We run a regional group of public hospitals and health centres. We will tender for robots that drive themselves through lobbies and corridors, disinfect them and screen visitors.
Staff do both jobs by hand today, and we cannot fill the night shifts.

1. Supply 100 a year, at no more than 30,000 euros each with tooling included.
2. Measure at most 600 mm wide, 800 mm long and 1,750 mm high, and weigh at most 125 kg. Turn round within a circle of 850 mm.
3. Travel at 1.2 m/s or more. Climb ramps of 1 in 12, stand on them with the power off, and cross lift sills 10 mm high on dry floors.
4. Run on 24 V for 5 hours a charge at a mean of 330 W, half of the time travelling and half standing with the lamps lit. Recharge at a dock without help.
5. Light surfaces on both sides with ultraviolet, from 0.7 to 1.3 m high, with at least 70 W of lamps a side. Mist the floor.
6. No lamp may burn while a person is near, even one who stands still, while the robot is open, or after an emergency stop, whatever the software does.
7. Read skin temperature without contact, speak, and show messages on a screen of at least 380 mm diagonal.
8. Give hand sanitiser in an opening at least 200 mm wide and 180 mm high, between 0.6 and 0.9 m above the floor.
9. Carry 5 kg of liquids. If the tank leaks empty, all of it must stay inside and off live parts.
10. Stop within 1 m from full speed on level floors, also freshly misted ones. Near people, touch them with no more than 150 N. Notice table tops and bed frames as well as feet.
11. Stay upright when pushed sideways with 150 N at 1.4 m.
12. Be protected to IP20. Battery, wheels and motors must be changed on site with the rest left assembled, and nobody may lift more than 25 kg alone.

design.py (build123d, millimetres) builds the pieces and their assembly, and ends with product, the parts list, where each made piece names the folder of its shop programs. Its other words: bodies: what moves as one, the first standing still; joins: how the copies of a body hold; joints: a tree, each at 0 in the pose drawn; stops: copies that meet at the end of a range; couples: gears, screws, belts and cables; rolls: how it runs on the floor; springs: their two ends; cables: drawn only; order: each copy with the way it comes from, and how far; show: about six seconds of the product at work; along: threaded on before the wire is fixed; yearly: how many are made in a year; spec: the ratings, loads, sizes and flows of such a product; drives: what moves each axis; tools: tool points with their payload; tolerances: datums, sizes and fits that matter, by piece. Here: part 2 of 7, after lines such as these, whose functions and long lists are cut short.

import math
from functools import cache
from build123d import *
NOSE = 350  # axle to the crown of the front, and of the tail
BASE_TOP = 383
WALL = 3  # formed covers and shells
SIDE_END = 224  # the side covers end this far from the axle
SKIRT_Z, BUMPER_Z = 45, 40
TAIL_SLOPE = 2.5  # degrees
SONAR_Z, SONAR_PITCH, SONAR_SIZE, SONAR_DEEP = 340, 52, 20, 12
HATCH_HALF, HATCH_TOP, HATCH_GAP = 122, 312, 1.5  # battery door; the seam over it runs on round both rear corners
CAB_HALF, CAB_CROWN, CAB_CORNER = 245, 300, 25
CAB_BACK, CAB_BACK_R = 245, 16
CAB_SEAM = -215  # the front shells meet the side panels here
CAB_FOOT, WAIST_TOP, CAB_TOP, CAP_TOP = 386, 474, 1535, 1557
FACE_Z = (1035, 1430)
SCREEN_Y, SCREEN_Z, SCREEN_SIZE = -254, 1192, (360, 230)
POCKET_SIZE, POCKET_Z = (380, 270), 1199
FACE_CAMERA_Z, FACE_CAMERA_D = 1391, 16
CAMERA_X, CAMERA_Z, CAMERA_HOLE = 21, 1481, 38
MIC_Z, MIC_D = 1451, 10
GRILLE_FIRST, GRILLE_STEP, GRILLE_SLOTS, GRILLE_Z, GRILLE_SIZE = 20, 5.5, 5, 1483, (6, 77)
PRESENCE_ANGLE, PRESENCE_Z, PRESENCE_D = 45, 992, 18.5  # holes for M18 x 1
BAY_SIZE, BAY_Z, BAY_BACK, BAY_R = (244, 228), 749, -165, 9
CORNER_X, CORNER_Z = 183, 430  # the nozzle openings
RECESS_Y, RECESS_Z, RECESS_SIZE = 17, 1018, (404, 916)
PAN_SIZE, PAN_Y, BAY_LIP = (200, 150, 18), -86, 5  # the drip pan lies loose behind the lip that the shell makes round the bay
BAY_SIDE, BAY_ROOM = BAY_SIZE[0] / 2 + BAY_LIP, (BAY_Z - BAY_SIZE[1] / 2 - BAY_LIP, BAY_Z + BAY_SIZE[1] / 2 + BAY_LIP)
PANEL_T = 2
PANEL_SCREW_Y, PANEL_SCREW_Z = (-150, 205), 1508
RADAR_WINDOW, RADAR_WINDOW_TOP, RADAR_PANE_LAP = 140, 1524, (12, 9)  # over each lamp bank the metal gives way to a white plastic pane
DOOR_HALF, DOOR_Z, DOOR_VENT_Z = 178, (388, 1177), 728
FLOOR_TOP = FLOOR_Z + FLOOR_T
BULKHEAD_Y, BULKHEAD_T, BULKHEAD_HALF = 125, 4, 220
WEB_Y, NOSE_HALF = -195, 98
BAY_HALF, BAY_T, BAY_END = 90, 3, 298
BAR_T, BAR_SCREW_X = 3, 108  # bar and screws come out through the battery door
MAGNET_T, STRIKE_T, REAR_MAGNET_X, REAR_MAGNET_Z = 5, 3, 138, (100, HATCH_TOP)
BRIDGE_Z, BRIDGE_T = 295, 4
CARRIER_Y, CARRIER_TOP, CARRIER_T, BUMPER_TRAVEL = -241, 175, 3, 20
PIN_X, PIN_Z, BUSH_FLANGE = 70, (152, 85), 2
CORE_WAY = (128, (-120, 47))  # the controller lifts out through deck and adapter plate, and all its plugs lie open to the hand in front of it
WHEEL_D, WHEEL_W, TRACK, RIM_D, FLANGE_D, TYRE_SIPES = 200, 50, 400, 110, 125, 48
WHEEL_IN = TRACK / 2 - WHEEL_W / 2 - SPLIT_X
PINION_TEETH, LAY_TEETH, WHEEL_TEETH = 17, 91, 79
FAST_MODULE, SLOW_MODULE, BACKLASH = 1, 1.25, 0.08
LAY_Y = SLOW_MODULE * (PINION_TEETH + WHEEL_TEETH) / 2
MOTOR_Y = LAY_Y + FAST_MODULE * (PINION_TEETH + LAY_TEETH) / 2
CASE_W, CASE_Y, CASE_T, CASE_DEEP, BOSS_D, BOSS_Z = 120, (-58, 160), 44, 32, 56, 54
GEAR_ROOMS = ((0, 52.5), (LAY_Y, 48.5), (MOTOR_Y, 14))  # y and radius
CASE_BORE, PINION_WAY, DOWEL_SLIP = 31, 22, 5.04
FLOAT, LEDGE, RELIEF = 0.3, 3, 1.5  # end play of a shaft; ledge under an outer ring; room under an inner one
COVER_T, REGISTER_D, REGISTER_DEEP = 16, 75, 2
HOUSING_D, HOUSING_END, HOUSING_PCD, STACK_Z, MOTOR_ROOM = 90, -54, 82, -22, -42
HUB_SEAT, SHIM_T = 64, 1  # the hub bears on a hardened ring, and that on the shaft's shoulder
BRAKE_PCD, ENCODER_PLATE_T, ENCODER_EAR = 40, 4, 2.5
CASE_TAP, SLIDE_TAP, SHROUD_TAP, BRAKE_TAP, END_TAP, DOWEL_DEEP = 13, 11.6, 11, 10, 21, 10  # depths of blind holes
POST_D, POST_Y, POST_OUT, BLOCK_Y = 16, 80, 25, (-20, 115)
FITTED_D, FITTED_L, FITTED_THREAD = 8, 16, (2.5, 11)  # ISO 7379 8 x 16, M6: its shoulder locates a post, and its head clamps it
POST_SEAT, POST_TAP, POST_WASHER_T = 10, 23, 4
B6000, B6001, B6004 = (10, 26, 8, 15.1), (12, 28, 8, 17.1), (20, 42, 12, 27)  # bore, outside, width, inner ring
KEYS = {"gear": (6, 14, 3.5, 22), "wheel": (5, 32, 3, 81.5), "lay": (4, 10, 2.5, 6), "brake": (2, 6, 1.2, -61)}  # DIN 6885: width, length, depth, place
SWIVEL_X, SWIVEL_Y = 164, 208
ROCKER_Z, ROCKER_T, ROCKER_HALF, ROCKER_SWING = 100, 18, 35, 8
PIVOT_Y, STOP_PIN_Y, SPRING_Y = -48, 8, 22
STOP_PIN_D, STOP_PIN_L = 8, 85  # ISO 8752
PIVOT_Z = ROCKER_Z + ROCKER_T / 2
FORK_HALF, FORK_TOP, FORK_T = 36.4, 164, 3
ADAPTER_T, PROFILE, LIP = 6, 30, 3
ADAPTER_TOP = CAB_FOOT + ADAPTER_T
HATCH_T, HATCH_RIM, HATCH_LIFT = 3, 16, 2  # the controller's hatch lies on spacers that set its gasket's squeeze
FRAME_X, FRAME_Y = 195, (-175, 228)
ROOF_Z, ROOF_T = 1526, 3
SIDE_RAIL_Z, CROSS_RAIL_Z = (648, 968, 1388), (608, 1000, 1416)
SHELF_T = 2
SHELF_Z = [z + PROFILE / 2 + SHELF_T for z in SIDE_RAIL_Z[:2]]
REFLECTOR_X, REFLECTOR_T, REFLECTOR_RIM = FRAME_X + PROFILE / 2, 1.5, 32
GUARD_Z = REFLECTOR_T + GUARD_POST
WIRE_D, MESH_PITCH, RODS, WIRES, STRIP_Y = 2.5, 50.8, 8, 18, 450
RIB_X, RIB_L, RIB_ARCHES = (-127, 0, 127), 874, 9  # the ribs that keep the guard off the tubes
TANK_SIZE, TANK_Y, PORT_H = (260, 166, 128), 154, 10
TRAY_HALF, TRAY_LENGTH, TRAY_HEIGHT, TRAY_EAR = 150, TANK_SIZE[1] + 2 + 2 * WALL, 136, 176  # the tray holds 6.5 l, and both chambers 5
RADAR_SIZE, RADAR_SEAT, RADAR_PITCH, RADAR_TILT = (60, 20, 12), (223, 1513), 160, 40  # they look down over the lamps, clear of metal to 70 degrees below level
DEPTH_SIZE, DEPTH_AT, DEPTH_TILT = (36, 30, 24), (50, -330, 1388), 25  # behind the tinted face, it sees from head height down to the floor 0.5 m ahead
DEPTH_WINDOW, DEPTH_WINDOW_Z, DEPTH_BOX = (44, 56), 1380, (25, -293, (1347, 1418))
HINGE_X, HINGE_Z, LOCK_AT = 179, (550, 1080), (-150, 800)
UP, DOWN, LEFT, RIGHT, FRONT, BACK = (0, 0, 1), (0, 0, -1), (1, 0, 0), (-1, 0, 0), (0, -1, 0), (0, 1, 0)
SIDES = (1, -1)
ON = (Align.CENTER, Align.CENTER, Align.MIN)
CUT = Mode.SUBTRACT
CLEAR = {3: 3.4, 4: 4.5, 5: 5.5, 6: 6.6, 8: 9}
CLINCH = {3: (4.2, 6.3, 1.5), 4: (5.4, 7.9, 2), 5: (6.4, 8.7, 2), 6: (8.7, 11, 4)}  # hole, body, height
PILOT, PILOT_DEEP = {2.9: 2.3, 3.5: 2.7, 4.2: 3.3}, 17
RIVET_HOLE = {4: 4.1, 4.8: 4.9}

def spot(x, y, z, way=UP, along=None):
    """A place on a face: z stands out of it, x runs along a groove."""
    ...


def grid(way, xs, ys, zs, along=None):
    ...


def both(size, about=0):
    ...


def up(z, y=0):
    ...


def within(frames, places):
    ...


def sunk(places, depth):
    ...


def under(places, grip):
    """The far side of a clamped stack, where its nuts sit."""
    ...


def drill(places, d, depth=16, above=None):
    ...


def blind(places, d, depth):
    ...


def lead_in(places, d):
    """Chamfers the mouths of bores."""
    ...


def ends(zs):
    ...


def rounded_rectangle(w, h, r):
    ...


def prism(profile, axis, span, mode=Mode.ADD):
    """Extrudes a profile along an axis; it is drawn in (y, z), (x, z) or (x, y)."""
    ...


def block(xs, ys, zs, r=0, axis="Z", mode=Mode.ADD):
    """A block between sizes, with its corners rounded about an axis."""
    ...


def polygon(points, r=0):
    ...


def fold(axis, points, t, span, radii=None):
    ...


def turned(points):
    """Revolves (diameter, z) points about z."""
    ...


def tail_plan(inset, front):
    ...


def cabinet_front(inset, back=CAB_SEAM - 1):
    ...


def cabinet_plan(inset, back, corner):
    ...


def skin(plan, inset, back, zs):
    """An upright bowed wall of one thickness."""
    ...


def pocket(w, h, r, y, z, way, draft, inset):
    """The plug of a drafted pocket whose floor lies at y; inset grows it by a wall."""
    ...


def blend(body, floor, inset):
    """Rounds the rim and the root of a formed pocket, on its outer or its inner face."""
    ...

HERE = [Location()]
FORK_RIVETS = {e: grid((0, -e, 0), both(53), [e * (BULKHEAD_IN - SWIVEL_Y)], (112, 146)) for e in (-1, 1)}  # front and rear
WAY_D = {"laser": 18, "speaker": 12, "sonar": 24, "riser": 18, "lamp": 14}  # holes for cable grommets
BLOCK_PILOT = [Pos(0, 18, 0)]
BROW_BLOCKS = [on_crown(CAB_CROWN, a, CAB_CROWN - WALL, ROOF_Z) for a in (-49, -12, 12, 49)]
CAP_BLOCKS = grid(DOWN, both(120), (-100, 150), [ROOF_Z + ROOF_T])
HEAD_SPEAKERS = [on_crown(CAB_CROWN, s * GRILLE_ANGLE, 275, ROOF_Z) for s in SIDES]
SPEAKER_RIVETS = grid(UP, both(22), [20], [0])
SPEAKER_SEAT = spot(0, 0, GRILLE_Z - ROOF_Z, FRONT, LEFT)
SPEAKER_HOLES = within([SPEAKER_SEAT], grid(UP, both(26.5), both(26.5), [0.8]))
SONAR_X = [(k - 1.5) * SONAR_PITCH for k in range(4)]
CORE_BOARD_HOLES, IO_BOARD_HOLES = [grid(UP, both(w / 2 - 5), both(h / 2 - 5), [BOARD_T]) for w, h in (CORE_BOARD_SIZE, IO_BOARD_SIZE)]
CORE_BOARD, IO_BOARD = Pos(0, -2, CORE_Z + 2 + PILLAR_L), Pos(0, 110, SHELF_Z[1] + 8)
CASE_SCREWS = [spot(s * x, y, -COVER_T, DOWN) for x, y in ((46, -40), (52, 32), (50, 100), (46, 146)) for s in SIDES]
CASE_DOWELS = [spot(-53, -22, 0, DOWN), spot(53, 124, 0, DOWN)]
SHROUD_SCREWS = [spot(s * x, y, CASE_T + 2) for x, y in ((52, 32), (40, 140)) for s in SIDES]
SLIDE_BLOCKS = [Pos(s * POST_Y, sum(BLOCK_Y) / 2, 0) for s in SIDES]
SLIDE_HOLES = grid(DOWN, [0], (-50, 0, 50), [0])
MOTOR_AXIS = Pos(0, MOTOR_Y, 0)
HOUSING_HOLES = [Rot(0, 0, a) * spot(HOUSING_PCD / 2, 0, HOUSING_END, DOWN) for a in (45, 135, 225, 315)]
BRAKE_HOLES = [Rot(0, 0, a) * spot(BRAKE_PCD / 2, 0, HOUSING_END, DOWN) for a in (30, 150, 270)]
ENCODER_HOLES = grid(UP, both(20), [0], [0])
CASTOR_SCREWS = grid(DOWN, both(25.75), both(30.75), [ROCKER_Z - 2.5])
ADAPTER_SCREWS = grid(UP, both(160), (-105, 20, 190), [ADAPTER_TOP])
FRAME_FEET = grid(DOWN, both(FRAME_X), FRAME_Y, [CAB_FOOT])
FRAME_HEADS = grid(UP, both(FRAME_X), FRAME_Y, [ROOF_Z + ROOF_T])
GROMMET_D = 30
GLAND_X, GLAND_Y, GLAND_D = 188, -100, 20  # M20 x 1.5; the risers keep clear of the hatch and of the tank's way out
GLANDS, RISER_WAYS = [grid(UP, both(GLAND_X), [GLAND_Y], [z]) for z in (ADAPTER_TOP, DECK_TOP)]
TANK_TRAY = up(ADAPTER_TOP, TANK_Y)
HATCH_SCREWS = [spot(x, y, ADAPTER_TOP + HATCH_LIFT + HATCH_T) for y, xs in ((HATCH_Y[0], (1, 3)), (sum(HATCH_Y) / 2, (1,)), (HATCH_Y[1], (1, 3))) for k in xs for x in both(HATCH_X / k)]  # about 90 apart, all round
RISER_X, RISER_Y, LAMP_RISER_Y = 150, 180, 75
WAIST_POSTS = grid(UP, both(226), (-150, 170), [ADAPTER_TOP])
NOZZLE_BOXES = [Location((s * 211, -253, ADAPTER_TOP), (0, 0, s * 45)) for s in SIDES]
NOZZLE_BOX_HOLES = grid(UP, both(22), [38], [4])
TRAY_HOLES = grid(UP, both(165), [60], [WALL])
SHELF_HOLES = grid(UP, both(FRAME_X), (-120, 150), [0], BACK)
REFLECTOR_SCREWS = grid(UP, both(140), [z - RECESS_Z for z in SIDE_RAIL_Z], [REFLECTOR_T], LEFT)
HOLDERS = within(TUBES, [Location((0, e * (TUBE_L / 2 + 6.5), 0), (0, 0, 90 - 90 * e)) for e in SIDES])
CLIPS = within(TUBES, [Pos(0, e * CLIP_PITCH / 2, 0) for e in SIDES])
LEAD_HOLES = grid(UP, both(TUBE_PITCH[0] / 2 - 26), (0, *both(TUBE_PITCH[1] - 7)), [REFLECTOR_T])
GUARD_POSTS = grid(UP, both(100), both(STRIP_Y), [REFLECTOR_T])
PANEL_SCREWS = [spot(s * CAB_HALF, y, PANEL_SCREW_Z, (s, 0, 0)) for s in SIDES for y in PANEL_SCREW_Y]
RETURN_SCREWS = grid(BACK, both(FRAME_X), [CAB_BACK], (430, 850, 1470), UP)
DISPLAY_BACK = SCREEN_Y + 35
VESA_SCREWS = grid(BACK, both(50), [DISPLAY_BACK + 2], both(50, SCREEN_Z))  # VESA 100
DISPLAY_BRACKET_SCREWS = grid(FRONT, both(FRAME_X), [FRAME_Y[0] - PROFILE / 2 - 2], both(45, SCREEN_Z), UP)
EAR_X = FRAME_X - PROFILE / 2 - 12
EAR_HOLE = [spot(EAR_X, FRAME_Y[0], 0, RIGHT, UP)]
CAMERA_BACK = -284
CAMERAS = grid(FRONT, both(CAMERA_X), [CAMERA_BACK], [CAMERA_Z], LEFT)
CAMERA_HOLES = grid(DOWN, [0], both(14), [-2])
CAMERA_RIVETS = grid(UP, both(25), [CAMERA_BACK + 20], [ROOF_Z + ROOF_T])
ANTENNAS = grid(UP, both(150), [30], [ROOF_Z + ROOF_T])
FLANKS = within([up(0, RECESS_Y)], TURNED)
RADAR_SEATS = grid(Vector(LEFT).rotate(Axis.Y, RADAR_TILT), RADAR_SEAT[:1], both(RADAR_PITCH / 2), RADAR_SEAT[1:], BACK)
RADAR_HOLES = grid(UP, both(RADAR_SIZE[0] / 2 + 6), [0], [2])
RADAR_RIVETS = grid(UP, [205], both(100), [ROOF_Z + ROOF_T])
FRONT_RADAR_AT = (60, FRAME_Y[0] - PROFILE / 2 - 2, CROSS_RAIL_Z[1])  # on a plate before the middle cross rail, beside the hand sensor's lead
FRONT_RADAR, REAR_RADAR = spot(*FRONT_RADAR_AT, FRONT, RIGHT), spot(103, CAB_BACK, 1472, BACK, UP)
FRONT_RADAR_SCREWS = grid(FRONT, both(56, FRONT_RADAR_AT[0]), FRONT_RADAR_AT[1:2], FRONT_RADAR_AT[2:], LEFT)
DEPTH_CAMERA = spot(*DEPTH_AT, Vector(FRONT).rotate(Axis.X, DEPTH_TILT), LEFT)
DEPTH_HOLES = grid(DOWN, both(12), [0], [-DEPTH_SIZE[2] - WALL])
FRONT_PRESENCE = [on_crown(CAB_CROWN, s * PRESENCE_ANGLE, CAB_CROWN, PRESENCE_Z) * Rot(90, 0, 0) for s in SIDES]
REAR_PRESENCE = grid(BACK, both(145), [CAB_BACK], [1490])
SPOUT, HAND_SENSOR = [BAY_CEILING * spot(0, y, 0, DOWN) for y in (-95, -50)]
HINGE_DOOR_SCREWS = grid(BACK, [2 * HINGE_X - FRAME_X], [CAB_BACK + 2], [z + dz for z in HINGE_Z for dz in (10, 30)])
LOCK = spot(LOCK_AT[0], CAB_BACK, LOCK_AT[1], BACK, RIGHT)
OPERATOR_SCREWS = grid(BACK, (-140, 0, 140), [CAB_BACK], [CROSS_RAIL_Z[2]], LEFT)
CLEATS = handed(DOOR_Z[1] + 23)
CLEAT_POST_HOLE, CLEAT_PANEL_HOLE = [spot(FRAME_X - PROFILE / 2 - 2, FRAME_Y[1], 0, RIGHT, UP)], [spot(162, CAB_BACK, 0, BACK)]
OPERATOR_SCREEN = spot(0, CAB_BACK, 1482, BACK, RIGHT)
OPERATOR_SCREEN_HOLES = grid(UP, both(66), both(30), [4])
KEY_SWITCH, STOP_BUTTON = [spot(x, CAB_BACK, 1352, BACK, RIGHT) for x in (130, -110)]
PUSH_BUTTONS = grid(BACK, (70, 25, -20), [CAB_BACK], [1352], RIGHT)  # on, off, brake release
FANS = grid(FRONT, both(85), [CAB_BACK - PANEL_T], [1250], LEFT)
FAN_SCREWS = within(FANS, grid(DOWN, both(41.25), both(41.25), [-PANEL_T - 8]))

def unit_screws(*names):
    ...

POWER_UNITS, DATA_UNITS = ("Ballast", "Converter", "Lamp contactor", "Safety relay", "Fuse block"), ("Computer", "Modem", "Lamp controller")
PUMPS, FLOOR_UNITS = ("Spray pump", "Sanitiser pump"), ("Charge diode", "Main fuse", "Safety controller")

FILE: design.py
def tail_body(inset, past=0):
    front = SIDE_END + 2
    top = Plane((0, front, BASE_TOP - 1), x_dir=LEFT, z_dir=Vector(UP).rotate(Axis.X, -TAIL_SLOPE)).offset(-inset)
    with BuildPart() as recess:
        add(pocket(204, 24, 11, 310, SONAR_Z, BACK, 12, inset))
        prism(tail_plan(SONAR_DEEP + inset, front), "Z", (0, 500), CUT)
    with BuildPart() as body:
        prism(tail_plan(inset, front - past), "Z", (SKIRT_Z - past, 400))
        split(bisect_by=top, keep=Keep.BOTTOM)
        fillet(body.faces().sort_by(Axis.Z)[-1].edges().sort_by(Axis.Y)[1:], 8 - inset)
        add(recess.part, mode=CUT)
        blend(body, (0, NOSE - SONAR_DEEP - inset, SONAR_Z), inset)
    return body.part


@cache
def make_rear_cover():
    with BuildPart() as cover:
        add(tail_body(0))
        add(tail_body(WALL, 1), mode=CUT)
        split(bisect_by=Plane.XY.offset(HATCH_TOP))
        for x in SONAR_X:
            block(both(SONAR_SIZE / 2, x), (300, 400), both(SONAR_SIZE / 2, SONAR_Z), 4, "Y", CUT)
    return cover.part


CORNER_HEIGHT = HATCH_TOP - HATCH_GAP - SKIRT_Z


@cache
def make_rear_corner():
    """Hangs under the rear cover beside the battery door; turned over, it serves the other side."""
    with BuildPart() as corner:
        prism(tail_plan(0, SIDE_END + 2), "Z", both(CORNER_HEIGHT / 2))
        prism(tail_plan(WALL, SIDE_END), "Z", both(CORNER_HEIGHT / 2), CUT)
        block((HATCH_HALF, 260), (200, 400), both(CORNER_HEIGHT / 2), mode=Mode.INTERSECT)
    return corner.part


@cache
def make_battery_door():
    with BuildPart() as door:
        prism(tail_plan(0, 300), "Z", (SKIRT_Z, HATCH_TOP))
        prism(tail_plan(WALL, 290), "Z", (SKIRT_Z, HATCH_TOP), CUT)
        block(both(HATCH_HALF - HATCH_GAP), (300, 400), (0, HATCH_TOP - HATCH_GAP), mode=Mode.INTERSECT)
    return door.part


def tail_block(xs, y):
    with BuildPart() as pad:
        block(xs, (y, NOSE), both(13))
        prism(tail_plan(WALL, 290), "Z", both(13), Mode.INTERSECT)
    return pad.part


@cache
def make_rear_cover_block():
    return tail_block(both(14, REAR_MAGNET_X), BAY_END + MAGNET_T + STRIKE_T)


@cache
def make_battery_door_block():
    return tail_block(both(14), BAY_END + BAR_T + MAGNET_T + STRIKE_T)


@cache
def make_crown_block(crown):
    """A screw block that is bonded inside a bowed wall."""
    with BuildPart() as pad:
        block(both(14), (0, 30), (-22, 0))
        with Locations((0, crown - WALL, 0)):
            Cylinder(crown - WALL, 60, mode=Mode.INTERSECT)
        blind(BLOCK_PILOT, PILOT[4.2], PILOT_DEEP)
    return pad.part


@cache
def make_strike():
    with BuildPart() as strike:
        Cylinder(12.5, STRIKE_T, align=ON)
    return strike.part


@cache
def make_speaker_bracket():
    with BuildPart() as bracket:
        fold("X", [(32, 0), (0, 0), (0, -82)], 2, both(38))
        drill([SPEAKER_SEAT], SPEAKER_CUT + 0.5, 4)
        drill(SPEAKER_HOLES, PILOT[3.5], 4)
        drill(SPEAKER_RIVETS, RIVET_HOLE[4], 4)
    return bracket.part


# ---------------------------------------------------------------- Drive unit
def gear_outline(module, teeth):
    """20 degree involute teeth, the first on +x."""
    pitch, press = module * teeth / 2, math.radians(20)
    base, tip, root = pitch * math.cos(press), pitch + module, pitch - 1.25 * module
    start, knee = max(base, pitch - 0.9 * module), pitch - 0.9 * module

    def half_angle(r):
        a = math.acos(min(base / r, 1))
        return (math.pi * module / 2 - BACKLASH) / (2 * pitch) + math.tan(press) - press - math.tan(a) + a

    def at(r, a):
        return (r * math.cos(a), r * math.sin(a))

    gap = math.pi / teeth
    radii = [start + (tip - start) * k for k in (0, 0.35, 1)]
    foot = min(half_angle(start) + 0.35 * module / root, gap - 0.1 * module / root)
    with BuildSketch() as outline:
        with BuildLine() as line:
            flank = [ThreePointArc(*[at(r, half_angle(r)) for r in radii], mode=Mode.PRIVATE)]
            if start > knee:
                flank.append(Line(at(start, half_angle(start)), at(knee, half_angle(start)), mode=Mode.PRIVATE))
            flank.append(RadiusArc(at(knee, half_angle(start)), at(root, foot), 0.45 * module, mode=Mode.PRIVATE))
            tooth = flank + [edge.mirror(Plane.XZ) for edge in flank]
            tooth.append(ThreePointArc(at(tip, -half_angle(tip)), at(tip, 0), at(tip, half_angle(tip)), mode=Mode.PRIVATE))
            tooth.append(ThreePointArc(at(root, foot), at(root, gap), at(root, 2 * gap - foot), mode=Mode.PRIVATE))
            add([edge.rotate(Axis.Z, 360 * k / teeth) for k in range(teeth) for curve in tooth for edge in curve.edges()])
        make_face(line.edges())
    return outline.sketch


def key_seat(name, d):
    width, _, depth, z = KEYS[name]
    return spot(d / 2 - depth, 0, z, LEFT, UP)


def keyway(name, d):
    with BuildSketch(Plane(key_seat(name, d))) as slot:
        SlotOverall(KEYS[name][1], KEYS[name][0])
    extrude(slot.sketch, d, mode=CUT)


def hub_keyway_top(name, d):
    return d / 2 - KEYS[name][2] + KEYS[name][0] + 0.3


def hub_keyway(name, d):
    block((0, hub_keyway_top(name, d)), both(KEYS[name][0] / 2), (-200, 200), mode=CUT)


def case_outline():
    return Pos(0, sum(CASE_Y) / 2) * rounded_rectangle(CASE_W, CASE_Y[1] - CASE_Y[0], 25)


def bearing_seat(place, bearing, depth):
    """A seat for the outer ring, relieved under the inner one."""
    blind([place], bearing[1], depth)
    lead_in([place], bearing[1])
    blind([place], bearing[1] - 2 * LEDGE, depth + RELIEF)


@cache
def make_gear_case():
    with BuildSketch() as room:
        for y, r in GEAR_ROOMS:
            with Locations((0, y)):
                Circle(r)
        fillet(room.vertices().filter_by(lambda v: 1 < abs(v.X) < 48), 8)
    with BuildPart() as case:
        prism(case_outline(), "Z", (0, CASE_T))
        Cylinder(BOSS_D / 2, BOSS_Z, align=ON)
        prism(room.sketch, "Z", (0, CASE_DEEP), CUT)
        blind([spot(0, 0, CASE_DEEP, DOWN)], B6004[1], B6004[2] + FLOAT)
        lead_in([spot(0, 0, CASE_DEEP, DOWN)], B6004[1])
        drill(HERE, CASE_BORE, 60)
        blind([spot(0, 0, BOSS_Z)], SEAL_OD, SEAL_W)
        lead_in([spot(0, 0, BOSS_Z)], SEAL_OD)
        bearing_seat(spot(0, LAY_Y, CASE_DEEP, DOWN), B6000, B6000[2] + FLOAT)
        blind(sunk(CASE_SCREWS, COVER_T), 5, CASE_TAP)
        blind(CASE_DOWELS, DOWEL_SLIP, DOWEL_DEEP)
        lead_in(CASE_DOWELS, DOWEL_SLIP)
        blind(sunk(SHROUD_SCREWS, 2), 4, SHROUD_TAP)
    return case.part


@cache
def make_gear_cover():
    with BuildSketch() as outline:
        add(case_outline())
        with Locations((0, sum(BLOCK_Y) / 2)):
            RectangleRounded(2 * POST_Y + 30, BLOCK_Y[1] - BLOCK_Y[0], 6)
        fillet(outline.vertices().filter_by(lambda v: abs(abs(v.X) - CASE_W / 2) < 0.01 and min(abs(v.Y - y) for y in BLOCK_Y) < 0.01), 10)
    motor = spot(0, MOTOR_Y, -COVER_T, DOWN)
    with BuildPart() as cover:
        prism(outline.sketch, "Z", (-COVER_T, 0))
        bearing_seat(spot(0, 0, 0), B6004, B6004[2])
        bearing_seat(spot(0, LAY_Y, 0), B6000, B6000[2])
        blind([motor], REGISTER_D, REGISTER_DEEP)
        blind([motor], B6001[1], REGISTER_DEEP + B6001[2])
        lead_in([motor], REGISTER_D)
        lead_in(sunk([motor], REGISTER_DEEP), B6001[1])
        drill([motor], PINION_WAY, 20)
        drill(CASE_SCREWS + within(SLIDE_BLOCKS, SLIDE_HOLES), CLEAR[5], 20)
        blind(under(CASE_DOWELS, 0), 5, DOWEL_DEEP)
        lead_in(under(CASE_DOWELS, 0), 5)
        blind(sunk(within([MOTOR_AXIS], HOUSING_HOLES), -COVER_T - HOUSING_END), 4, SHROUD_TAP)
    return cover.part


# Turned outlines as (diameter, z), from the inboard end
SHOULDER = HUB_SEAT - SHIM_T
WHEEL_SHAFT = [(19, -12), (20, -11.5), (20, 0), (25, 0), (25, 14), (20, 14), (20, SHOULDER - 0.5), (19, SHOULDER), (17, SHOULDER), (17, 98.5), (16, 99)]
LAY_SHAFT = [(9, -8), (10, -7.5), (10, 0), (11.4, 0), (12, 0.3), (12, 12), (23.75, 12), (23.75, 31), (14, 31), (14, CASE_DEEP), (10, CASE_DEEP), (10, 39.5), (9, 40)]
MOTOR_SHAFT = [(5, -95), (6, -94.5), (6, -50), (9.4, -50), (10, -49.7), (10, MOTOR_ROOM), (11.4, MOTOR_ROOM), (12, MOTOR_ROOM + 0.3), (12, -6), (14, -6), (14, 1), (19, 1), (19, 12)]
ROTOR_HUB = [(14, MOTOR_ROOM), (14, -36), (44, -36), (44, -34), (39.97, -34), (39.97, -19.5), (38.97, -19), (16, -19), (16, -14)]
HUB_BORE, GEAR_BORE, GEAR_COLLAR, WHEEL_BORE = 11.97, 20.02, 25, 17.02
LAY_GEAR_Z, WHEEL_GEAR_Z, LAY_PINION_Z, MOTOR_PINION_Z = (1, 12), (14, 30), (12, 31), (1, 12)


def shaft(outline):
    turned([(0, outline[0][1]), *outline, (0, outline[-1][1])])


def cut_teeth(module, teeth, zs):
    block(both(30), both(30), zs, mode=CUT)
    prism(gear_outline(module, teeth), "Z", zs)


@cache
def make_wheel_shaft():
    with BuildPart() as part:
        shaft(WHEEL_SHAFT)
        keyway("gear", 20)
        keyway("wheel", 17)
        blind([spot(0, 0, WHEEL_SHAFT[-1][1])], 8, END_TAP)
    return part.part


@cache
def make_lay_shaft():
    with BuildPart() as part:
        shaft(LAY_SHAFT)
        cut_teeth(SLOW_MODULE, PINION_TEETH, LAY_PINION_Z)
        keyway("lay", 12)
    return part.part


@cache
def make_motor_shaft():
    with BuildPart() as part:
        shaft(MOTOR_SHAFT)
        cut_teeth(FAST_MODULE, PINION_TEETH, MOTOR_PINION_Z)
        keyway("brake", 6)
    return part.part


@cache
def make_lay_gear():
    with BuildPart() as gear:
        prism(gear_outline(FAST_MODULE, LAY_TEETH), "Z", LAY_GEAR_Z)
        drill(HERE, HUB_BORE, 40)
        lead_in(ends(LAY_GEAR_Z), HUB_BORE)
        hub_keyway("lay", 12)
    return gear.part


@cache
def make_wheel_gear():
    with BuildPart() as gear:
        prism(gear_outline(SLOW_MODULE, WHEEL_TEETH), "Z", WHEEL_GEAR_Z)
        with Locations((0, 0, WHEEL_GEAR_Z[1])):
            Cylinder(GEAR_COLLAR / 2, CASE_DEEP - WHEEL_GEAR_Z[1], align=ON)  # bears on the bearing's inner ring; the keyway cuts clean through it
        drill(HERE, GEAR_BORE, 40)
        lead_in(ends((WHEEL_GEAR_Z[0], CASE_DEEP)), GEAR_BORE)
        hub_keyway("gear", 20)
    return gear.part


@cache
def make_rotor_hub():
    with BuildPart() as hub:
        shaft(ROTOR_HUB)
        drill(HERE, HUB_BORE, 60)
        lead_in([spot(0, 0, ROTOR_HUB[-1][1])], HUB_BORE)
    return hub.part


SPIGOT_Z, REAR_SEAT = REGISTER_DEEP - COVER_T - 0.3, MOTOR_ROOM - B6000[2] - FLOAT
HOUSING_OUTSIDE = [(HOUSING_D - 1, HOUSING_END), (HOUSING_D, HOUSING_END + 0.5), (HOUSING_D, -COVER_T), (REGISTER_D - 0.04, -COVER_T), (REGISTER_D - 0.04, SPIGOT_Z - 0.4), (REGISTER_D - 0.84, SPIGOT_Z)]
HOUSING_INSIDE = [(70.85, SPIGOT_Z), (70.05, SPIGOT_Z - 0.4), (70.05, STACK_Z - 10), (68, STACK_Z - 10), (68, MOTOR_ROOM), (27, MOTOR_ROOM), (26, MOTOR_ROOM - 0.5), (26, REAR_SEAT), (20, REAR_SEAT), (20, HOUSING_END)]
MOTOR_LEAD_HOLE = spot(0, HOUSING_D / 2, -37.5, BACK)


@cache
def make_motor_housing():
    with BuildPart() as housing:
        turned(HOUSING_OUTSIDE + HOUSING_INSIDE)
        drill(HOUSING_HOLES, CLEAR[4], 45)
        blind(BRAKE_HOLES, 3, BRAKE_TAP)
        drill([MOTOR_LEAD_HOLE], 7, 14)
    return housing.part


@cache
def make_encoder_plate():
    with BuildPart() as plate:
        Cylinder(26, ENCODER_PLATE_T, align=ON)
        drill(HERE, 12)
        drill(BRAKE_HOLES, CLEAR[3], 70)
        drill(ENCODER_HOLES, 3)
    return plate.part


HUB_END = WHEEL_IN + WHEEL_W - 3
HUB_OUTSIDE = [(FLANGE_D, WHEEL_IN), (FLANGE_D, WHEEL_IN + 3), (RIM_D, WHEEL_IN + 3), (RIM_D, HUB_END - 1), (RIM_D - 2, HUB_END)]
HUB_INSIDE = [(WHEEL_BORE, HUB_END), (WHEEL_BORE, HUB_SEAT + 0.3), (WHEEL_BORE + 0.6, HUB_SEAT), (98, HUB_SEAT), (98, WHEEL_IN)]


@cache
def make_wheel_hub():
    with BuildPart() as hub:
        turned(HUB_OUTSIDE + HUB_INSIDE)
        hub_keyway("wheel", 17)
    return hub.part


@cache
def make_wheel_disc():
    with BuildPart() as disc:
        Cylinder(FLANGE_D / 2, 3, align=ON)
        drill(HERE, CLEAR[8])
    return disc.part


@cache
def make_slide_block():
    with BuildPart() as slide:
        block(both(15), both((BLOCK_Y[1] - BLOCK_Y[0]) / 2), (0, POST_OUT + 15))
        drill([spot(0, 0, POST_OUT, BACK)], SLIDE_BUSH_OD, 80)
        lead_in([spot(0, e * (BLOCK_Y[1] - BLOCK_Y[0]) / 2, POST_OUT, (0, e, 0)) for e in SIDES], SLIDE_BUSH_OD)
        blind(SLIDE_HOLES, 5, SLIDE_TAP)
    return slide.part


@cache
def make_drive_shroud():
    with BuildPart() as shroud:
        fold("Y", [(-98, 0), (-98, CASE_T), (98, CASE_T), (98, 0)], 2, (-28, 158))
        drill(HERE, BOSS_D + 2, 60)
        block(both(BOSS_D / 2 + 1), (-40, 0), (0, 60), mode=CUT)
        drill(SHROUD_SCREWS, CLEAR[4], 4)
    return shroud.part


POST_L = BRIDGE_Z - FLOOR_TOP
POST_END = [(POST_D - 1, 0), (POST_D, 0.5)]


@cache
def make_guide_post():
    """Its ends are flat, so that it slides out sideways with its drive unit once two fitted screws are drawn."""
    with BuildPart() as post:
        shaft(POST_END + [(d, POST_L - z) for d, z in POST_END[::-1]])
        blind(ends((0, POST_L)), 6, POST_TAP)
        blind(ends((0, POST_L)), FITTED_D, POST_SEAT)
        lead_in(ends((0, POST_L)), FITTED_D)
    return post.part


SPRING_FOOT = WHEEL_D / 2 + BLOCK_Y[1] + 3
SEAT_Z = ROCKER_Z + ROCKER_T - 3
SPRINGS = {  # wire, outside, active coils, free and fitted length
    "wheel": (3, 28, 9, 91, BRIDGE_Z - SPRING_FOOT),  # 5.9 N/mm and 82 N each: the wheels carry 515 N; at full droop each still presses with 23 N
    "castor": (4, 32, 5, 61, FORK_TOP - FORK_T - SEAT_Z),  # a castor yields at 320 N, just over what it carries in a hard stop
    "bumper": (1.2, 15, 9, 62, WEB_Y - CARRIER_Y - BUSH_FLANGE),  # together 70 N where the switches trip, and 135 N at the stop
}


@cache
def make_spring(name):
    wire, outside, _, _, fitted = SPRINGS[name]
    with BuildPart() as spring:
        Cylinder(outside / 2, fitted, align=ON)
        Cylinder(outside / 2 - wire, fitted, align=ON, mode=CUT)
    return spring.part


# ---------------------------------------------------------------- Castor unit
@cache
def make_castor_bracket(end):
    """The rear one (1) is riveted on at its pivot's end, the front one (-1) at its spring's."""
    y, x = end * (BULKHEAD_Y - SWIVEL_Y), FORK_HALF
    arm, tip = STOP_PIN_Y - PIVOT_Y, 48 if end > 0 else PIVOT_Y - 11
    with BuildPart() as bracket:
        fold("Y", [(-x, 96), (-x, FORK_TOP - FORK_T), (x, FORK_TOP - FORK_T), (x, 96)], FORK_T, (y + 7 * end, tip))
        for side in SIDES:
            fold("Z", [(side * x, y + 20 * end), (side * x, y), (side * 63, y)][:: side * end], FORK_T, (100, 157))
        drill(FORK_RIVETS[end], RIVET_HOLE[4.8], 9)
        drill([spot(0, PIVOT_Y, PIVOT_Z, LEFT)], 8.1, 41)
        drill([spot(0, SPRING_Y, FORK_TOP)], CLEAR[5], 5)
        with BuildSketch() as slot:  # the stop pin's travel, with 0.3 of play a side
            with Locations(Location((PIVOT_Y, PIVOT_Z), ROCKER_SWING / 2) * Pos(arm * math.cos(math.radians(ROCKER_SWING / 2)), 0)):
                SlotOverall(STOP_PIN_D + 2 * arm * math.sin(math.radians(ROCKER_SWING / 2)), STOP_PIN_D + 0.6, rotation=90)
        prism(slot.sketch, "X", both(50), CUT)
    return bracket.part


@cache
def make_castor_rocker():
    with BuildPart() as rocker:
        block(both(ROCKER_HALF), (PIVOT_Y - 10, 42), (ROCKER_Z, ROCKER_Z + ROCKER_T), 3)
        blind([spot(0, SPRING_Y, ROCKER_Z + ROCKER_T)], SPRINGS["castor"][1] + 1, ROCKER_Z + ROCKER_T - SEAT_Z)
        drill(CASTOR_SCREWS, 8, 25)
        drill([spot(0, PIVOT_Y, PIVOT_Z, LEFT)], PIVOT_BUSH_OD, 40)
        drill([spot(0, STOP_PIN_Y, PIVOT_Z, LEFT)], STOP_PIN_D, 40)
        for y, d in ((PIVOT_Y, PIVOT_BUSH_OD), (STOP_PIN_Y, STOP_PIN_D)):
            lead_in([spot(s * ROCKER_HALF, y, PIVOT_Z, (s, 0, 0)) for s in SIDES], d)
    return rocker.part


SPIGOT = [(23, 0), (23, 8), (20, 11)]


@cache
def make_spring_spigot():
    with BuildPart() as spigot:
        shaft(SPIGOT)
        drill(HERE, 5)
    return spigot.part


# ---------------------------------------------------------------- Cabinet frame
GROOVE = [(3.1, 15), (3.1, 12), (5.6, 12), (5.6, 8.6), (2.8, 5.8), (-2.8, 5.8), (-5.6, 8.6), (-5.6, 12), (-3.1, 12), (-3.1, 15)]  # 6 mm T-slot
PORT_D, VOID_D, VOID_AT, END_THREAD, SEAT_D, SEAT_DEEP = 5, 5, 10.5, 20, 11, 9.5
SIDE_RAIL_L, CROSS_RAIL_L = FRAME_Y[1] - FRAME_Y[0] - PROFILE, 2 * FRAME_X - PROFILE


@cache
def profile_section():
    with BuildSketch() as section:
        RectangleRounded(PROFILE, PROFILE, 2)
        with PolarLocations(0, 4):
            add(polygon(GROOVE), mode=CUT)
        Circle(PORT_D / 2, mode=CUT)
        with GridLocations(2 * VOID_AT, 2 * VOID_AT, 2, 2):
            Circle(VOID_D / 2, mode=CUT)
    return section.sketch


def profile(length):
    prism(profile_section(), "Z", (0, length))
    blind([spot(0, 0, 0, DOWN), spot(0, 0, length)], 6, END_THREAD)


def post_seats(hand):
    """The heads of the rails' screws lie sunk in the two outer faces."""
    return grid(FRONT, [0], [-PROFILE / 2], [z - ADAPTER_TOP for z in SIDE_RAIL_Z]) + grid((hand, 0, 0), [hand * PROFILE / 2], [0], [z - ADAPTER_TOP for z in CROSS_RAIL_Z])


@cache
def make_frame_post(hand):
    with BuildPart() as post:
        profile(ROOF_Z - ADAPTER_TOP)
        drill(post_seats(hand), SEAT_D, SEAT_DEEP)
        drill(post_seats(hand), CLEAR[6], PROFILE)
    return post.part


@cache
def make_rail(length):
    with BuildPart() as rail:
        profile(length)
    return rail.part


@cache
def make_adapter_plate():
    zs = (CAB_FOOT, ADAPTER_TOP)
    with BuildPart() as plate:
        prism(cabinet_plan(5, CAB_BACK - 3, 12), "Z", zs)
        block(both(120), (-290, -212), zs, 20, mode=CUT)
        block(both(CORE_WAY[0]), CORE_WAY[1], zs, 5, mode=CUT)
        block(both(100), both(55, TANK_Y), zs, 20, mode=CUT)
        drill(ADAPTER_SCREWS + FRAME_FEET, CLEAR[6])
        drill(GLANDS, GLAND_D)
        drill(WAIST_POSTS, 5)
        drill(within(NOZZLE_BOXES, NOZZLE_BOX_HOLES) + within([TANK_TRAY], TRAY_HOLES) + HATCH_SCREWS + unit_screws(*PUMPS), 4)
    return plate.part


def hatch_outline(zs):
    block(both(CORE_WAY[0] + HATCH_RIM), (CORE_WAY[1][0] - HATCH_RIM, CORE_WAY[1][1] + HATCH_RIM), zs, 6)


@cache
def make_controller_hatch():
    """With two gaskets and two glands, it keeps spilt liquid off the controller and its plugs."""
    with BuildPart() as hatch:
        hatch_outline((ADAPTER_TOP + HATCH_LIFT, ADAPTER_TOP + HATCH_LIFT + HATCH_T))
        drill(HATCH_SCREWS, CLEAR[4])
    return hatch.part


@cache
def make_roof_plate():
    top, x = ROOF_Z + ROOF_T, CAB_HALF - PANEL_T
    with BuildPart() as roof:
        prism(cabinet_plan(9, CAB_BACK - 3, 10), "Z", (ROOF_Z, top))
        for y in PANEL_SCREW_Y:
            fold("Y", [(x, PANEL_SCREW_Z - 9), (x, top), (-x, top), (-x, PANEL_SCREW_Z - 9)], ROOF_T, both(12, y))
        block(both(95), (-130, 180), (ROOF_Z, top), 20, mode=CUT)
        drill(FRAME_HEADS, CLEAR[6], 5)
        drill(PANEL_SCREWS, CLINCH[4][0], 6)
        drill(within(BROW_BLOCKS, BLOCK_PILOT) + CAP_BLOCKS, CLEAR[4], 5)
        drill(within(HEAD_SPEAKERS, SPEAKER_RIVETS) + CAMERA_RIVETS + within(FLANKS, RADAR_RIVETS), RIVET_HOLE[4], 5)
        drill(ANTENNAS, 12.5, 5)
    return roof.part


def risers(z):
    return grid(UP, both(RISER_X), (RISER_Y, LAMP_RISER_Y), [z])


def shelf(z, units):
    front, back = FRAME_Y[0] + PROFILE / 2 + 2, FRAME_Y[1] - PROFILE / 2 - 2
    fold("X", [(front, z + 14), (front, z - SHELF_T), (back, z - SHELF_T), (back, z + 14)], SHELF_T, both(REFLECTOR_X - 2))
    drill(within([Pos(0, 0, z)], SHELF_HOLES), CLEAR[5], 3)
    drill(risers(z), GROMMET_D, 3)
    drill(unit_screws(*units), CLINCH[4][0], 5)


@cache
def make_power_shelf():
    with BuildPart() as plate:
        shelf(SHELF_Z[0], POWER_UNITS)
    return plate.part


@cache
def make_data_shelf():
    with BuildPart() as plate:
        shelf(SHELF_Z[1], DATA_UNITS)
        drill(within([IO_BOARD], IO_BOARD_HOLES), CLINCH[3][0])
    return plate.part


@cache
def make_display_bracket():
    y, back = FRAME_Y[0] - PROFILE / 2, DISPLAY_BACK + 2
    with BuildPart() as bracket:
        fold("Z", [(208, y), (120, y), (120, back), (-120, back), (-120, y), (-208, y)], 2, both(65, SCREEN_Z))
        drill(VESA_SCREWS, CLEAR[4], 3)
        drill(DISPLAY_BRACKET_SCREWS, CLEAR[5], 3)
        block(both(30), both(5, back), both(25, SCREEN_Z), 8, "Y", CUT)  # the screen's plugs
    return bracket.part


@cache
def make_camera_bracket():
    with BuildPart() as bracket:
        fold("X", [(CAMERA_BACK + 32, ROOF_Z), (CAMERA_BACK, ROOF_Z), (CAMERA_BACK, CAMERA_Z - 24)], 2, both(43))
        drill(within(CAMERAS, CAMERA_HOLES), CLEAR[3], 4)
        drill(CAMERAS, 12, 4)
        drill(CAMERA_RIVETS, RIVET_HOLE[4], 6)
    return bracket.part


@cache
def make_front_radar_plate():
    x, y, z = FRONT_RADAR_AT
    with BuildPart() as plate:
        block(both(66, x), (y, y + 2), both(9, z), 3, "Y")
        drill(FRONT_RADAR_SCREWS, CLEAR[5], 4)
        drill(within([FRONT_RADAR], RADAR_HOLES), PILOT[3.5], 5)  # the screws' ends stand in the rail's groove
    return plate.part


@cache
def make_radar_bracket():
    (x, z), tilt = RADAR_SEAT, math.radians(RADAR_TILT)
    foot, corner = (x - 12 * math.sin(tilt), z - 12 * math.cos(tilt)), (x + (ROOF_Z - z) * math.tan(tilt), ROOF_Z)
    with BuildPart() as bracket:
        fold("Y", [foot, corner, (FRAME_X, ROOF_Z)], 2, both(RADAR_PITCH / 2 + 45))
        drill(within(RADAR_SEATS, RADAR_HOLES), PILOT[3.5], 5)
        drill(RADAR_RIVETS, RIVET_HOLE[4], 6)
    return bracket.part


# ---------------------------------------------------------------- Skin of the cabinet
@cache
def make_front_shell():
    with BuildPart() as shell:
        skin(cabinet_front, 0, CAB_SEAM - 1, (CAB_FOOT, FACE_Z[0]))
        block(both(BAY_SIZE[0] / 2), (-400, -200), both(BAY_SIZE[1] / 2, BAY_Z), 8, "Y", CUT)
        for side in SIDES:
            block((side * CORNER_X, side * 300), (-400, -200), (300, WAIST_TOP), 3.5, "Y", CUT)
        drill(FRONT_PRESENCE, PRESENCE_D, 8)
    return shell.part


def grille_x():
    return [s * CAB_CROWN * math.sin(math.radians(GRILLE_FIRST + k * GRILLE_STEP)) for s in SIDES for k in range(GRILLE_SLOTS)]


@cache
def make_brow():
    with BuildPart() as brow:
        skin(cabinet_front, 0, CAB_SEAM - 1, (FACE_Z[1], CAB_TOP))
        drill(CAMERAS, CAMERA_HOLE, 80)
        drill([spot(0, -NOSE, MIC_Z, FRONT)], MIC_D)
        with BuildSketch() as slots:
            with Locations(*[(x, GRILLE_Z) for x in grille_x()]):
                SlotOverall(GRILLE_SIZE[1], GRILLE_SIZE[0], rotation=90)
        prism(slots.sketch, "Y", (-400, -200), CUT)
    return brow.part


@cache
def make_face_window():
    with BuildPart() as window:
        skin(cabinet_front, 0, CAB_SEAM - 1, both((FACE_Z[1] - FACE_Z[0] - 1) / 2, sum(FACE_Z) / 2))
    return window.part


def bezel_body(inset, past=0):
    floor = SCREEN_Y - WALL + inset
    with BuildPart() as body:
        prism(cabinet_front(WALL + inset, CAB_SEAM - 1 + past), "Z", (FACE_Z[0] + 0.5 - past, FACE_Z[1] - 0.5 + past))
        add(pocket(*POCKET_SIZE, 10, SCREEN_Y - WALL, POCKET_Z, FRONT, 3, inset), mode=CUT)
        blend(body, (0, floor, POCKET_Z), inset)
    return body.part


@cache
def make_face_bezel():
    with BuildPart() as bezel:
        add(bezel_body(0))
        add(bezel_body(WALL, 1), mode=CUT)
        block(both(SCREEN_SIZE[0] / 2), both(8, SCREEN_Y), both(SCREEN_SIZE[1] / 2, SCREEN_Z), 6, "Y", CUT)
        drill([spot(0, -NOSE, FACE_CAMERA_Z, FRONT)], FACE_CAMERA_D)
        block(both(DEPTH_WINDOW[0] / 2, DEPTH_AT[0]), (-NOSE, DEPTH_AT[1]), both(DEPTH_WINDOW[1] / 2, DEPTH_WINDOW_Z), 6, "Y", CUT)
    return bezel.part


def depth_box(inset):
    half, back, (foot, top) = DEPTH_BOX
    with BuildPart() as body:
        block(both(half - inset, DEPTH_AT[0]), (-NOSE, back - inset), (foot + inset, top - inset))
        split(bisect_by=Plane(DEPTH_CAMERA).offset(inset - WALL - DEPTH_SIZE[2]))
    return body.part


@cache
def make_depth_holder():
    """A black box behind the bezel, whose slanting back tilts the depth camera"""
    with BuildPart() as holder:
        add(depth_box(0))
        add(depth_box(WALL), mode=CUT)
        prism(cabinet_front(2 * WALL, 0), "Z", FACE_Z, Mode.INTERSECT)
        drill(within([DEPTH_CAMERA], DEPTH_HOLES), CLEAR[3], 4)
        drill([DEPTH_CAMERA * up(-DEPTH_SIZE[2])], 12, 4)  # the camera's plug
    return holder.part


@cache
def make_bay_liner():
    """Ceiling, back and floor are one bent strip, which keeps its wall where a pocket so deep would be formed thin."""
    floor, ceiling = BAY_ROOM
    with BuildPart() as liner:
        fold("X", [(-NOSE, ceiling), (BAY_BACK, ceiling), (BAY_BACK, floor), (-NOSE, floor)], WALL, both(BAY_SIDE), [BAY_R] * 2)
        prism(cabinet_front(WALL, BAY_BACK + 20), "Z", (floor - WALL, ceiling + WALL), Mode.INTERSECT)
        drill([SPOUT], 10.2, 6)
        drill([HAND_SENSOR], PRESENCE_D, 6)
    return liner.part

@cache
def make_bay_cheek():
    """Closes one side of the liner."""
    front = CAB_CROWN - NOSE - math.sqrt((CAB_CROWN - WALL) ** 2 - (BAY_SIDE + WALL) ** 2)
    with BuildPart() as cheek:
        block(both(WALL / 2), (front, BAY_BACK + WALL), both(BAY_SIZE[1] / 2 + BAY_LIP + WALL, BAY_Z))
        fillet(cheek.edges().filter_by(Axis.X).group_by(Axis.Y)[-1], BAY_R + WALL)
    return cheek.part


@cache
def make_drip_tray():
    """The grid that stands in the drip pan."""
    x, top = PAN_SIZE[0] / 2 - 12, PAN_SIZE[2] - WALL - 2
    with BuildPart() as tray:
        fold("Y", [(-x, 0), (-x, top), (x, top), (x, 0)], 1, both(PAN_SIZE[1] / 2 - 11))
        with BuildSketch() as slots:
            with GridLocations(14, 50, 12, 2):
                SlotOverall(42, 5, rotation=90)
        prism(slots.sketch, "Z", both(2, top), CUT)
    return tray.part


def cap_body(inset, past=0):
    lean = math.tan(math.radians(3))
    with BuildPart() as body:
        steps = [(z, inset + lean * (z - CAB_TOP)) for z in (CAB_TOP - past, CAP_TOP - inset)]
        loft([Pos(0, 0, z) * cabinet_plan(step, CAB_BACK - step, CAB_BACK_R - step) for z, step in steps], ruled=True)
        fillet(body.faces().sort_by(Axis.Z)[-1].edges(), 12 - inset)
    return body.part


@cache
def make_top_cap():
    with BuildPart() as cap:
        add(cap_body(0))
        add(cap_body(WALL, 1), mode=CUT)
        split(bisect_by=Plane.XY.offset(CAB_TOP + 0.5))  # the seam
    return cap.part


@cache
def make_cap_block():
    with BuildPart() as pad:
        block(both(14), both(14), (ROOF_Z + ROOF_T + WALL - CAP_TOP, 0), 4)
        blind(HERE, PILOT[4.2], PILOT_DEEP)
    return pad.part


@cache
def make_ear_block(inset):
    """Bonded inside a front shell and screwed to the inner face of a post."""
    x, y = EAR_X, FRAME_Y[0]
    with BuildPart() as ear:
        prism(polygon([(150, -330), (190, -330), (190, -262), (x + 12, -245), (x + 12, y + 12), (x, y + 12), (x, -245), (150, -285)], 5), "Z", both(15))
        prism(cabinet_front(inset, 0), "Z", both(15), Mode.INTERSECT)
        drill(EAR_HOLE, CLEAR[5])
    return ear.part


RETURN_X = FRAME_X - PROFILE / 2
BACK_BEND = CAB_BACK_R - PANEL_T


@cache
def make_side_panel(side):
    with BuildPart() as panel:
        fold("Z", [(CAB_HALF, CAB_SEAM + 0.5), (CAB_HALF, CAB_BACK), (RETURN_X, CAB_BACK)], PANEL_T, (WAIST_TOP + 4.5, CAB_TOP), [BACK_BEND])
        fold("Y", [(214, WAIST_TOP), (CAB_HALF, WAIST_TOP), (CAB_HALF, WAIST_TOP + 20)], PANEL_T, (CAB_SEAM + 0.5, 215))
        block((230, 250), both(RECESS_SIZE[0] / 2, RECESS_Y), both(RECESS_SIZE[1] / 2, RECESS_Z), 5, "X", CUT)
        block((230, 250), both(RADAR_WINDOW, RECESS_Y), (RECESS_Z, RADAR_WINDOW_TOP), 5, "X", CUT)
        drill(PANEL_SCREWS, CLEAR[4], 4)
        drill(RETURN_SCREWS, CLEAR[5], 6)
        for z in HINGE_Z if side > 0 else ():
            block((170, HINGE_X + 28), both(5, CAB_BACK), (z - 48, z + 2), 3, "Y", CUT)
        drill(sunk(WAIST_POSTS, ADAPTER_TOP - WAIST_TOP), 9.5, 4)  # drops over two screw heads
        if side < 0:
            mirror(about=Plane.YZ, mode=Mode.REPLACE)
    return panel.part


@cache
def make_radar_window():
    x, foot = CAB_HALF - PANEL_T, RECESS_Z + RECESS_SIZE[1] / 2 + REFLECTOR_T + 0.5
    with BuildPart() as pane:
        block((x - WALL, x), both(RADAR_WINDOW + RADAR_PANE_LAP[0]), (foot, RADAR_WINDOW_TOP + RADAR_PANE_LAP[1]), 3, "X")
    return pane.part


@cache
def make_waist_panel(side):
    top = WAIST_TOP - 4.5
    with BuildPart() as panel:
        fold("Z", [(CORNER_X + 4, -284), (CAB_HALF, -226), (CAB_HALF, CAB_BACK), (RETURN_X, CAB_BACK)], PANEL_T, (CAB_FOOT, WAIST_TOP - 0.5), [BACK_BEND, BACK_BEND])
        block((150, 260), (-300, CAB_SEAM + 1), (300, CORNER_Z), mode=CUT)  # the nozzle's opening
        block((230, 260), (-203, 218), (top - 2, 500), mode=CUT)
        fold("Y", [(CAB_HALF, top - 20), (CAB_HALF, WAIST_TOP), (214, WAIST_TOP)], PANEL_T, (-200, 215))
        drill(RETURN_SCREWS, CLEAR[5], 4)
        drill(sunk(WAIST_POSTS, ADAPTER_TOP - WAIST_TOP), CLEAR[5], 4)
        if side < 0:
            mirror(about=Plane.YZ, mode=Mode.REPLACE)
    return panel.part


NOZZLE_SEAT = spot(0, 27, 22, FRONT)


@cache
def make_nozzle_box():
    with BuildPart() as box:
        block(both(42), (0, 30), (0, 42))
        block(both(39), (-1, 27), (2, 39), 3, "Y", CUT)
        block(both(30), (29, 46), (0, 4), 1)
        drill(NOZZLE_BOX_HOLES, CLEAR[4], 5)
        drill([NOZZLE_SEAT], 10.2, 5)
    return box.part


@cache
def make_rear_door():
    y = CAB_BACK
    with BuildPart() as door:
        block(both(DOOR_HALF), (y - PANEL_T, y), (DOOR_Z[0], DOOR_Z[1] - 5))
        fold("X", [(y, DOOR_Z[1] - 20), (y, DOOR_Z[1]), (y - 18, DOOR_Z[1])], PANEL_T, both(DOOR_HALF - 20))
        with BuildSketch() as vents:
            with Locations((0, DOOR_VENT_Z)), GridLocations(90, 14, 3, 7):
                SlotOverall(76, 6)
        prism(vents.sketch, "Y", both(5, y), CUT)
        drill(HINGE_DOOR_SCREWS, CLINCH[5][0], 6)
        with BuildSketch(Plane(LOCK)):
            Circle(LOCK_D / 2 + 0.1)
            Rectangle(LOCK_D + 1, LOCK_FLAT + 0.2, mode=Mode.INTERSECT)
        extrude(amount=-PANEL_T, mode=CUT)
    return door.part


@cache
def make_operator_panel():
    y, foot = CAB_BACK, DOOR_Z[1] + 3
    with BuildPart() as panel:
        fold("X", [(y - 18, foot), (y, foot), (y, CAB_TOP)], PANEL_T, both(DOOR_HALF))
        with Locations(OPERATOR_SCREEN):
            Box(121, 71, 8, mode=CUT)
        drill(within([OPERATOR_SCREEN], OPERATOR_SCREEN_HOLES), PILOT[2.9], 8)
        drill(OPERATOR_SCREWS + within(CLEATS, CLEAT_PANEL_HOLE), CLEAR[5], 4)
        drill([KEY_SWITCH, STOP_BUTTON], 22.3, 4)
        with Locations(KEY_SWITCH):
            Box(3.2, 13, 8, align=(Align.CENTER, Align.MIN, Align.CENTER), mode=CUT)
        drill(PUSH_BUTTONS, 19.2, 4)
        drill(REAR_PRESENCE, PRESENCE_D, 4)
        drill([REAR_RADAR], 8, 4)  # the radar's lead
        drill(within([REAR_RADAR], RADAR_HOLES), PILOT[3.5], 5)
        drill(FANS, 88, 4)
        drill(FAN_SCREWS, CLEAR[4], 12)
    return panel.part


@cache
def make_panel_cleat():
    y = CAB_BACK - PANEL_T
    with BuildPart() as cleat:
        fold("Z", [(RETURN_X, y - 27), (RETURN_X, y), (RETURN_X - 30, y)], 2, both(12))
        drill(CLEAT_POST_HOLE, CLEAR[5], 3, above=1)
        drill(CLEAT_PANEL_HOLE, CLINCH[5][0], 6)
    return cleat.part


@cache
def make_hinge_packer():
    """Stands in a notch of the side panel, so that this comes off while the door stays on."""
    with BuildPart() as packer:
        block((-26, -2), (-40, 0), (-PANEL_T, 0), 3)
        drill(grid(UP, [HINGE_X - FRAME_X], (-10, -30), [0]), CLEAR[5])
    return packer.part


# ---------------------------------------------------------------- Lamp banks, about the middle of the reflector's back
@cache
def make_reflector():
    w, h, t, rim = RECESS_SIZE[0] / 2 + REFLECTOR_T, RECESS_SIZE[1] / 2 + REFLECTOR_T, REFLECTOR_T, REFLECTOR_RIM
    with BuildPart() as reflector:
        fold("Y", [(-w, rim), (-w, 0), (w, 0), (w, rim)], t, both(h - 3.5))
        fold("X", [(-h, rim), (-h, 0), (h, 0), (h, rim)], t, both(w - 3.5))
        drill(REFLECTOR_SCREWS, CLEAR[5], 3)
        drill(HOLDERS, CLEAR[3], 3)
        drill(CLIPS, PILOT[2.9], 3)
        drill(LEAD_HOLES, WAY_D["lamp"], 3)
        drill(GUARD_POSTS, CLINCH[4][0], 3)
    return reflector.part


@cache
def make_guard_strip():
    with BuildPart() as strip:
        block(both(190), both(6), (0, 1.5), 2)
        drill(grid(UP, both(100), [0], [0]), CLEAR[4])
    return strip.part


@cache
def make_guard_rib():
    """Stands on edge between the reflector and the cross wires; its arches let the light through."""
    top, pitch = GUARD_Z + 2 - WIRE_D, (RIB_L - 10) / RIB_ARCHES
    with BuildPart() as rib:
        block(both(0.75), both(RIB_L / 2), (REFLECTOR_T, top), 1, "X")
        for k in range(RIB_ARCHES):
            block(both(1), both(pitch / 2 - 5, (k - (RIB_ARCHES - 1) / 2) * pitch), (-20, top - 6), 8, "X", CUT)
    return rib.part


@cache
def make_guard_mesh():
    """Upright wires lie on z = 0, and cross wires are welded under them."""
    with BuildPart() as mesh:
        with Locations(*grid(BACK, [(k - (RODS - 1) / 2) * MESH_PITCH for k in range(RODS)], [0], [WIRE_D / 2])):
            Cylinder(WIRE_D / 2, 2 * STRIP_Y + 12)
        with Locations(*grid(LEFT, [0], [(k - (WIRES - 1) / 2) * MESH_PITCH for k in range(WIRES)], [0.5 - WIRE_D / 2])):
            Cylinder(WIRE_D / 2, RECESS_SIZE[0] - 6)
    return mesh.part


# ---------------------------------------------------------------- Liquid system
def tray_body(size, inset, past=0):
    """A formed tray: inset 0 is its outside."""
    with BuildPart() as body:
        extrude(Pos(0, 0, inset) * rounded_rectangle(size[0] - 2 * inset, size[1] - 2 * inset, 18 - inset), size[2] - inset + past, taper=-4)
        fillet(body.faces().sort_by(Axis.Z)[0].edges(), 7 - inset)
    return body.part


@cache
def make_tank_tray():
    """A bund as high as the tank: front, floor and back are one bent strip, closed by two cheeks. It slides out like a drawer."""
    y = TRAY_LENGTH / 2
    with BuildPart() as tray:
        fold("X", [(-y, TRAY_HEIGHT), (-y, 0), (y, 0), (y, TRAY_HEIGHT)], WALL, both(TRAY_HALF), [BAY_R] * 2)
        block(both(TRAY_EAR), both(13, TRAY_HOLES[0].position.Y), (0, WALL), 5)
        drill(TRAY_HOLES, CLEAR[4], 4)
    return tray.part


def tray_wall(top):
    block((0, WALL), both(TRAY_LENGTH / 2 - WALL), (WALL, top + BAY_R), BAY_R, "X")
    split(bisect_by=Plane.XY.offset(top), keep=Keep.BOTTOM)


@cache
def make_tray_cheek():
    with BuildPart() as cheek:
        tray_wall(TRAY_HEIGHT)
    return cheek.part


@cache
def make_tray_rib():
    with BuildPart() as rib:
        tray_wall(TRAY_HEIGHT / 2)
        block((0, WALL), both(50), (-10, 15), 8, "X", CUT)  # a leak runs through to the sensor
    return rib.part


@cache
def make_drip_pan():
    """Holds 0.4 l, and lifts out to be emptied."""
    with BuildPart() as pan:
        add(tray_body(PAN_SIZE, 0))
        add(tray_body(PAN_SIZE, WALL, 1), mode=CUT)
    return pan.part
